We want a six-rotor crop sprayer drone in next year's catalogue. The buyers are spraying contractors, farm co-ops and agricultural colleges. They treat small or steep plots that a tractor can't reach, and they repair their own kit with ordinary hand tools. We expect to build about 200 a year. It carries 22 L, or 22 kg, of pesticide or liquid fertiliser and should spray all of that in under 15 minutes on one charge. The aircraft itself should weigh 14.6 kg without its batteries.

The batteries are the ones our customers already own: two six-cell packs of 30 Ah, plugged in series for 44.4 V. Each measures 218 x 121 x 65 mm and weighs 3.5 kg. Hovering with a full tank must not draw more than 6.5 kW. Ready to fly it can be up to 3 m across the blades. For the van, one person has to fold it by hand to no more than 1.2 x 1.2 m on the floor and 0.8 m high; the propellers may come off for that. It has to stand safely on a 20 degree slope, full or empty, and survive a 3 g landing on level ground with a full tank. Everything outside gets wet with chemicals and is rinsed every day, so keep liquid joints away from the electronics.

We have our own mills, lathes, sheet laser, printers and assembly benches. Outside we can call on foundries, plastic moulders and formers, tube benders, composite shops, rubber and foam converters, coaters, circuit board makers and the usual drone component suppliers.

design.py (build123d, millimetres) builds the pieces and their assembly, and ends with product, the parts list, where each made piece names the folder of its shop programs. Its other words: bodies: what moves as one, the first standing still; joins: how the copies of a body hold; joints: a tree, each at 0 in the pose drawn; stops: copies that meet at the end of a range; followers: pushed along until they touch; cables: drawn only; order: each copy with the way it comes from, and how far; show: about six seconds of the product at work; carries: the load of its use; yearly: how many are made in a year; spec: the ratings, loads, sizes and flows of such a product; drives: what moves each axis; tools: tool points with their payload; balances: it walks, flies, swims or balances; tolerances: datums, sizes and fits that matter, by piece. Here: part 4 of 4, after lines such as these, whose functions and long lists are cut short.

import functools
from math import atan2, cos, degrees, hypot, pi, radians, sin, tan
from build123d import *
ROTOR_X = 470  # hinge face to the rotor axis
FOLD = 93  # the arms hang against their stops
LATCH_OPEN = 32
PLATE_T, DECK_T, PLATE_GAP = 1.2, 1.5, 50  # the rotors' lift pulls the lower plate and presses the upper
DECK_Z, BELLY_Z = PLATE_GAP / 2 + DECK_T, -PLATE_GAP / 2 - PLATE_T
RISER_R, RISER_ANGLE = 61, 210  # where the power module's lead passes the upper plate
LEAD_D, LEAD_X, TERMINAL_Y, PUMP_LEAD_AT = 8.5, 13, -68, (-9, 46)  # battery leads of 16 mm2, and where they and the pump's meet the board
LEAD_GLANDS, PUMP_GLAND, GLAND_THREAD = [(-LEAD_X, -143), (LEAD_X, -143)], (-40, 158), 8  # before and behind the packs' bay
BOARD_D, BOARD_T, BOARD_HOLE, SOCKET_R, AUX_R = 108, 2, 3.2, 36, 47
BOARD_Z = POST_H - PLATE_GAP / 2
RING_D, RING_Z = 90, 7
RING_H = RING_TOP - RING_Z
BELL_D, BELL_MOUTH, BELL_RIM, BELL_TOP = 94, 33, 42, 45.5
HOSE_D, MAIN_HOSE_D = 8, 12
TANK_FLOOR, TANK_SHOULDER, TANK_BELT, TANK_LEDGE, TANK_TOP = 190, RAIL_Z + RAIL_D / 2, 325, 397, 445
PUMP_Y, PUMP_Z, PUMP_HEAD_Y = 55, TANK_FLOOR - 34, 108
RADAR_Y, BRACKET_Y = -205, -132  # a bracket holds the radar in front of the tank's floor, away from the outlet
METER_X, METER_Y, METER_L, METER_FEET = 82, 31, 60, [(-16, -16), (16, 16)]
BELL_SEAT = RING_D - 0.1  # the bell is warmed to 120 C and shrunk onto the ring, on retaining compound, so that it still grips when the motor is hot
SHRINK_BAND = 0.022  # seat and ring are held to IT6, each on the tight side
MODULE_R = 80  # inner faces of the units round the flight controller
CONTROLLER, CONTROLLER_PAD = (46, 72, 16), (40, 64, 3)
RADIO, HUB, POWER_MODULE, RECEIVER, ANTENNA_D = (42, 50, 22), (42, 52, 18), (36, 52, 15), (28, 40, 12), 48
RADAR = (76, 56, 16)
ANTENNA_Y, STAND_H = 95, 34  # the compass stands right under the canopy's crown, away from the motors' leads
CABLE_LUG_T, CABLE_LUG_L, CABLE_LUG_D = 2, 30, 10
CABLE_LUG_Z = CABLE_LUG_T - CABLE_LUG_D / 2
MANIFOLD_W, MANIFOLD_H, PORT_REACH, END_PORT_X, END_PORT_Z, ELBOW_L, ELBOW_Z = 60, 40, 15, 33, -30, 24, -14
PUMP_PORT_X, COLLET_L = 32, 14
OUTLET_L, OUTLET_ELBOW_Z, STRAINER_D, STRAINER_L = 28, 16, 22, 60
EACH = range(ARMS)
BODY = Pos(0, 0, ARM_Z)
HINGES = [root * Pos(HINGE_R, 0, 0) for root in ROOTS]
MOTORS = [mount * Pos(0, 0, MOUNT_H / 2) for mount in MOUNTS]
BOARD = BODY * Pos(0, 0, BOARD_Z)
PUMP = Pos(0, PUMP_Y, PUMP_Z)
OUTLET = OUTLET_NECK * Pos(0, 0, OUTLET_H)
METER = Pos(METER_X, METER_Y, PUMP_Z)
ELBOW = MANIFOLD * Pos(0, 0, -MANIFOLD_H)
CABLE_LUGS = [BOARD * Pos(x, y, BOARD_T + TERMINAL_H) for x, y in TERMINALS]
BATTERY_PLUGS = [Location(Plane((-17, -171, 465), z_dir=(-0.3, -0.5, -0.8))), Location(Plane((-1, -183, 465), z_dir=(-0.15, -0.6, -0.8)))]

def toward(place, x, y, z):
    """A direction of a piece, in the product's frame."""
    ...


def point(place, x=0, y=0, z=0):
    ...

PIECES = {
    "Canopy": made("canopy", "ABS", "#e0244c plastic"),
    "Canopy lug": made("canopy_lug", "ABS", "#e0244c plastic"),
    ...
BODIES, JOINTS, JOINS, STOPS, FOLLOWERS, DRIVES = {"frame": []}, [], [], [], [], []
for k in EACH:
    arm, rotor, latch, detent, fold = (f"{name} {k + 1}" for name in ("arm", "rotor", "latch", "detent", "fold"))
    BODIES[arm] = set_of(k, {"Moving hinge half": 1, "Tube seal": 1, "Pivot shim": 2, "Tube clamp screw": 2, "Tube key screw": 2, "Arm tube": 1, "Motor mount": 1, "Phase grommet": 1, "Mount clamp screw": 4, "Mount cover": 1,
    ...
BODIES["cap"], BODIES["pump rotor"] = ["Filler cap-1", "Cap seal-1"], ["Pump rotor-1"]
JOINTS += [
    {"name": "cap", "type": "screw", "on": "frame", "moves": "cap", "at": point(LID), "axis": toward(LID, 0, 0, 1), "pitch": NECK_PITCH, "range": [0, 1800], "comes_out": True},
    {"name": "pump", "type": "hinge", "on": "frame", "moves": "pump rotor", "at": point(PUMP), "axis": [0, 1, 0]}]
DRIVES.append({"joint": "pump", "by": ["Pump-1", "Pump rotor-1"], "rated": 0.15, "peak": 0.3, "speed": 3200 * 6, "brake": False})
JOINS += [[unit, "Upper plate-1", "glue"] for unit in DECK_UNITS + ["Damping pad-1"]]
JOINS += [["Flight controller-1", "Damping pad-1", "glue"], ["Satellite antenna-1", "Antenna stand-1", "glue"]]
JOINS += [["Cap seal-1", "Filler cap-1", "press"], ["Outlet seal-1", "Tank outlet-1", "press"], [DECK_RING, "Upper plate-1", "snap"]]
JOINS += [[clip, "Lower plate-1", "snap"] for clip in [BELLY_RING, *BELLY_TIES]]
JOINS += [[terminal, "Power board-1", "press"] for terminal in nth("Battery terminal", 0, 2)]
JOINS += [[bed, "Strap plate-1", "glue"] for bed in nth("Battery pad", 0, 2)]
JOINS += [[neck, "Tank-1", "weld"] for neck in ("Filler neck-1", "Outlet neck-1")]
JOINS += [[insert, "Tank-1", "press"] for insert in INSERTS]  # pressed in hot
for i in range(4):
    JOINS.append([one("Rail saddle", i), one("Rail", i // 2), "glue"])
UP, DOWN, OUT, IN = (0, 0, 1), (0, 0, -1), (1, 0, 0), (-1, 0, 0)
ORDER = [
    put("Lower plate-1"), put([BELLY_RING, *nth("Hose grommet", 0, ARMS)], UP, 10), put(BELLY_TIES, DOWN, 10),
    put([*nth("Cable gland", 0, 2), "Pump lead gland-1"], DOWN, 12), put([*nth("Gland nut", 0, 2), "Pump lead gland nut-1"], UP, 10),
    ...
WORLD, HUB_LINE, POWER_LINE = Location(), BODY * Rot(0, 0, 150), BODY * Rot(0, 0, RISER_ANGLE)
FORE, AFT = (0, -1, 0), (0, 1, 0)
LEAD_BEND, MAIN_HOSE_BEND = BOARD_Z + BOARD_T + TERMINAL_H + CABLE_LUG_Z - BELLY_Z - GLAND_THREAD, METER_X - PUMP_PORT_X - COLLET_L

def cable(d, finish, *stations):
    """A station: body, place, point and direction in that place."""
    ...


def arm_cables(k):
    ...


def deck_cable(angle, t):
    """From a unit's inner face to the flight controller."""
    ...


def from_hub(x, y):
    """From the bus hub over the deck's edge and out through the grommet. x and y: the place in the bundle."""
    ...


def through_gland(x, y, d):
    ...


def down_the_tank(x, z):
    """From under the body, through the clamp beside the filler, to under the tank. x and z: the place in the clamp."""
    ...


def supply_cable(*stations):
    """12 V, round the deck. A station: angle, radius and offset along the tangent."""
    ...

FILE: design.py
# Supply rails
#   44.4 V (50.4 V full), 145 A hovering, 180 A rated, 330 A for seconds: the operator's two six-cell packs of 30 Ah, each with its own protection board, thermistor and strap.
#     They lie side by side on the pads, are plugged in series, and are not part of the aircraft: 218 x 121 x 65 and 3.5 kg each; the bay takes 226 x 123 x 92.
#     Two 8 mm plugs, plus a pin and minus a socket (200 A, 350 A for 30 s), and silicone leads of 16 mm2 reach the power board's bolted terminals (350 A).
#     Pulling a plug is the hard stop; the transmitter disarms the motors.
#   44.4 V, 30 A rated and 55 A peak for each rotor: a 60 A fuse, an XT60 and a twisted 12 AWG pair to its 80 A controller, three phase leads to its stator.
#     The controller holds its supply to those 55 A; as it steps the voltage down, the phase leads, 2.5 mm2 in glass sleeve, carry 37 A at the rated torque and 68 A at the peak.
#     No brakes or encoders: the controllers read back-EMF, and each takes its command from the flight controller by a signal lead.
#   44.4 V, 1.5 A, 3 A fuse: pump with its own driver, commanded from the bus hub.
#   44.4 V, 1 A, 2 A fuse: power module. Its 5 V 3 A go to the flight controller, and on to antenna, receiver and, by the hub, flow meter;
#     its 12 V 2 A go to the radio with its fan and to the bus hub, and on to the radar.
# Leads to the units end in keyed plugs, and each lead but the batteries', the arms' pairs and the phases has two or more cores
# Liquid: strainer, 12 mm hose, flow meter, pump, 12 mm hose, manifold, six 8 mm hoses through the arms, nozzles. No joint lies inside the body.
#   The pump's cut-out keeps the line under the 10 bar of hoses and fittings.
CABLES = [
    *[cable(LEAD_D, "black rubber", *[("frame", lug, (0, run, CABLE_LUG_Z), FORE) for run in (-CABLE_LUG_L, y - TERMINAL_Y + LEAD_BEND)], *through_gland(x, y, 16), ("frame", plug, (0, 0, 0), UP))
      for lug, (x, y), plug in zip(CABLE_LUGS, LEAD_GLANDS, BATTERY_PLUGS)],
    *[lead for k in EACH for lead in arm_cables(k)],
    *[deck_cable(angle, t) for angle, t in ((30, 0), (150, 0), (RISER_ANGLE, 8), (330, 0))],
    cable(3, "black rubber", ("frame", BODY, (0, ANTENNA_Y - ANTENNA_D / 2, DECK_Z + STAND_H + 5), (0, -1, -0.5)), ("frame", BODY, (0, CONTROLLER[1] / 2, DECK_Z + 10), (0, -1, -0.3))),
    cable(3.5, "red rubber", ("frame", POWER_LINE, (AUX_R, 0, BOARD_Z + BOARD_T), UP), ("frame", POWER_LINE, (RISER_R, 0, DECK_Z - DECK_T / 2), (0.6, 0, 0.8)), ("frame", POWER_LINE, (MODULE_R, 0, DECK_Z + 9), OUT)),
    supply_cable((150, 100, HUB[1] / 2), (210, 100, -POWER_MODULE[1] / 2)),
    supply_cable((210, 100, POWER_MODULE[1] / 2), (270, 112, 0), (330, 114, 0), (30, 105, -RADIO[1] / 2)),
    cable(5, "black rubber", ("frame", BOARD, (*PUMP_LEAD_AT, 0), DOWN), ("frame", BODY, (-12, 66, -15), (-0.2, 1, 0)), ("frame", BODY, (-29, 136, 5), (-0.45, 0.9, 0)), *through_gland(*PUMP_GLAND, 12),
          ("frame", BODY, (-58, 152, -68), (-0.9, -0.3, -0.15)), ("frame", BODY, (-86, 134, -80), (-0.75, -0.4, -0.5)), *down_the_tank(0, 2.3), ("frame", WORLD, (-76, 70, PUMP_Z + 17), (0.45, -0.8, -0.35)), ("frame", PUMP, (-23, -20, 0), OUT)),
    cable(2.4, "black rubber", *from_hub(-2.6, 0), *down_the_tank(2.6, -1.6), ("frame", WORLD, (-70, 72, PUMP_Z + 21), (0.5, -0.75, -0.4)), ("frame", PUMP, (-23, -8, 0), OUT)),
    cable(2.4, "black rubber", *from_hub(2.6, 0), *down_the_tank(-2.6, -1.6), ("frame", WORLD, (-88, 45, TANK_FLOOR - 14), FORE),
          ("frame", WORLD, (-20, RADAR_Y + RADAR[1] / 2, TANK_FLOOR - 10), FORE)),
    cable(2.4, "black rubber", *from_hub(0, -2.4), *down_the_tank(0, -3.2), ("frame", WORLD, (-81, 55, TANK_FLOOR - 11), (0.2, -1, -0.1)), ("frame", WORLD, (0, 5, TANK_FLOOR - 16), OUT),
          ("frame", METER, (-17, 0, 6), OUT)),
    cable(MAIN_HOSE_D, "clear", ("frame", OUTLET, (OUTLET_L, 0, OUTLET_ELBOW_Z), OUT), ("frame", METER, (0, -METER_L / 2, 0), AFT)),
    cable(MAIN_HOSE_D, "clear", *[("frame", METER, (0, y, 0), AFT) for y in (METER_L / 2, PUMP_HEAD_Y - METER_Y - MAIN_HOSE_BEND)],
          ("frame", WORLD, (PUMP_PORT_X + COLLET_L, PUMP_HEAD_Y, PUMP_Z), IN)),
    cable(MAIN_HOSE_D, "clear", ("frame", WORLD, (-PUMP_PORT_X - COLLET_L, PUMP_HEAD_Y, PUMP_Z), IN), ("frame", WORLD, (-88, 136, 189), (0, 0.64, 0.77)), ("frame", WORLD, (-88, 233, 325), UP),
          ("frame", WORLD, (-84, 190, 440), (0, -0.7, 0.7)), ("frame", ELBOW, (-ELBOW_L, 0, ELBOW_Z), OUT))]

PACKS_KG, THRUST = 7, 140
product = {
    "name": "22 L six-rotor crop sprayer",
    "yearly": 200,
    "pieces": PIECES,
    "bodies": BODIES,
    "joins": JOINS,
    "joints": JOINTS,
    "stops": STOPS,
    "followers": FOLLOWERS,
    "drives": DRIVES,
    "tools": [{"on": "Tank-1", "at": [0, 0, TANK_BELT], "payload_kg": 22}],
    "balances": True,
    "carries": [{"on": ["Tank-1"], "newtons": 22 * 9.81}, {"on": ["Strap plate-1"], "newtons": PACKS_KG * 9.81}],
    "tolerances": {"Rotor bell": {"features": [{"at": [BELL_SEAT / 2, 0, BELL_MOUTH + 1], "size": [-SHRINK_BAND, 0]}]},
                   "Rotor ring": {"features": [{"at": [RING_D / 2, 0, RING_H - 1], "size": [0, SHRINK_BAND]}]}},
    "cables": CABLES,
    "order": ORDER,
    "show": [
        {"move": {f"fold {k + 1}": FOLD for k in EACH}, "seconds": 2},
        {"move": {f"latch {k + 1}": LATCH_OPEN for k in EACH}, "seconds": 0.6},
        {"move": {"pump": 2160, **{f"rotor {k + 1}": 2160 * (-1) ** k for k in EACH}}, "seconds": 3.4, "steady": True}],
    "spec": {"grams": 14600, "volts": 44.4, "watts": 6500,
             # A rotor's full thrust, at the rotor's axis: on the raised arm's root, and on the outer arm
             "loads": [{"on": "Fixed hinge half-1", "newtons": THRUST, "way": [0, 0, 1], "at": point(HINGES[0], ROTOR_X)},
                       {"on": "Motor base-1", "newtons": THRUST, "way": toward(MOTORS[0], *UP), "at": point(MOTORS[0])},
                       {"joint": "fold 1", "newton_metres": 100},  # the proof load of a raised hinge
                       {"in": "Tank-1", "bar": 0.07}],  # the tank is vented and the pump sucks from it: only its own head, at 3 g
             "flows": [{"of": "water", "bar": 0, "in": [0, 0, TANK_BELT], "out": point(OUTLET, OUTLET_L - 2, 0, OUTLET_ELBOW_Z), "bore": 6}]},
}
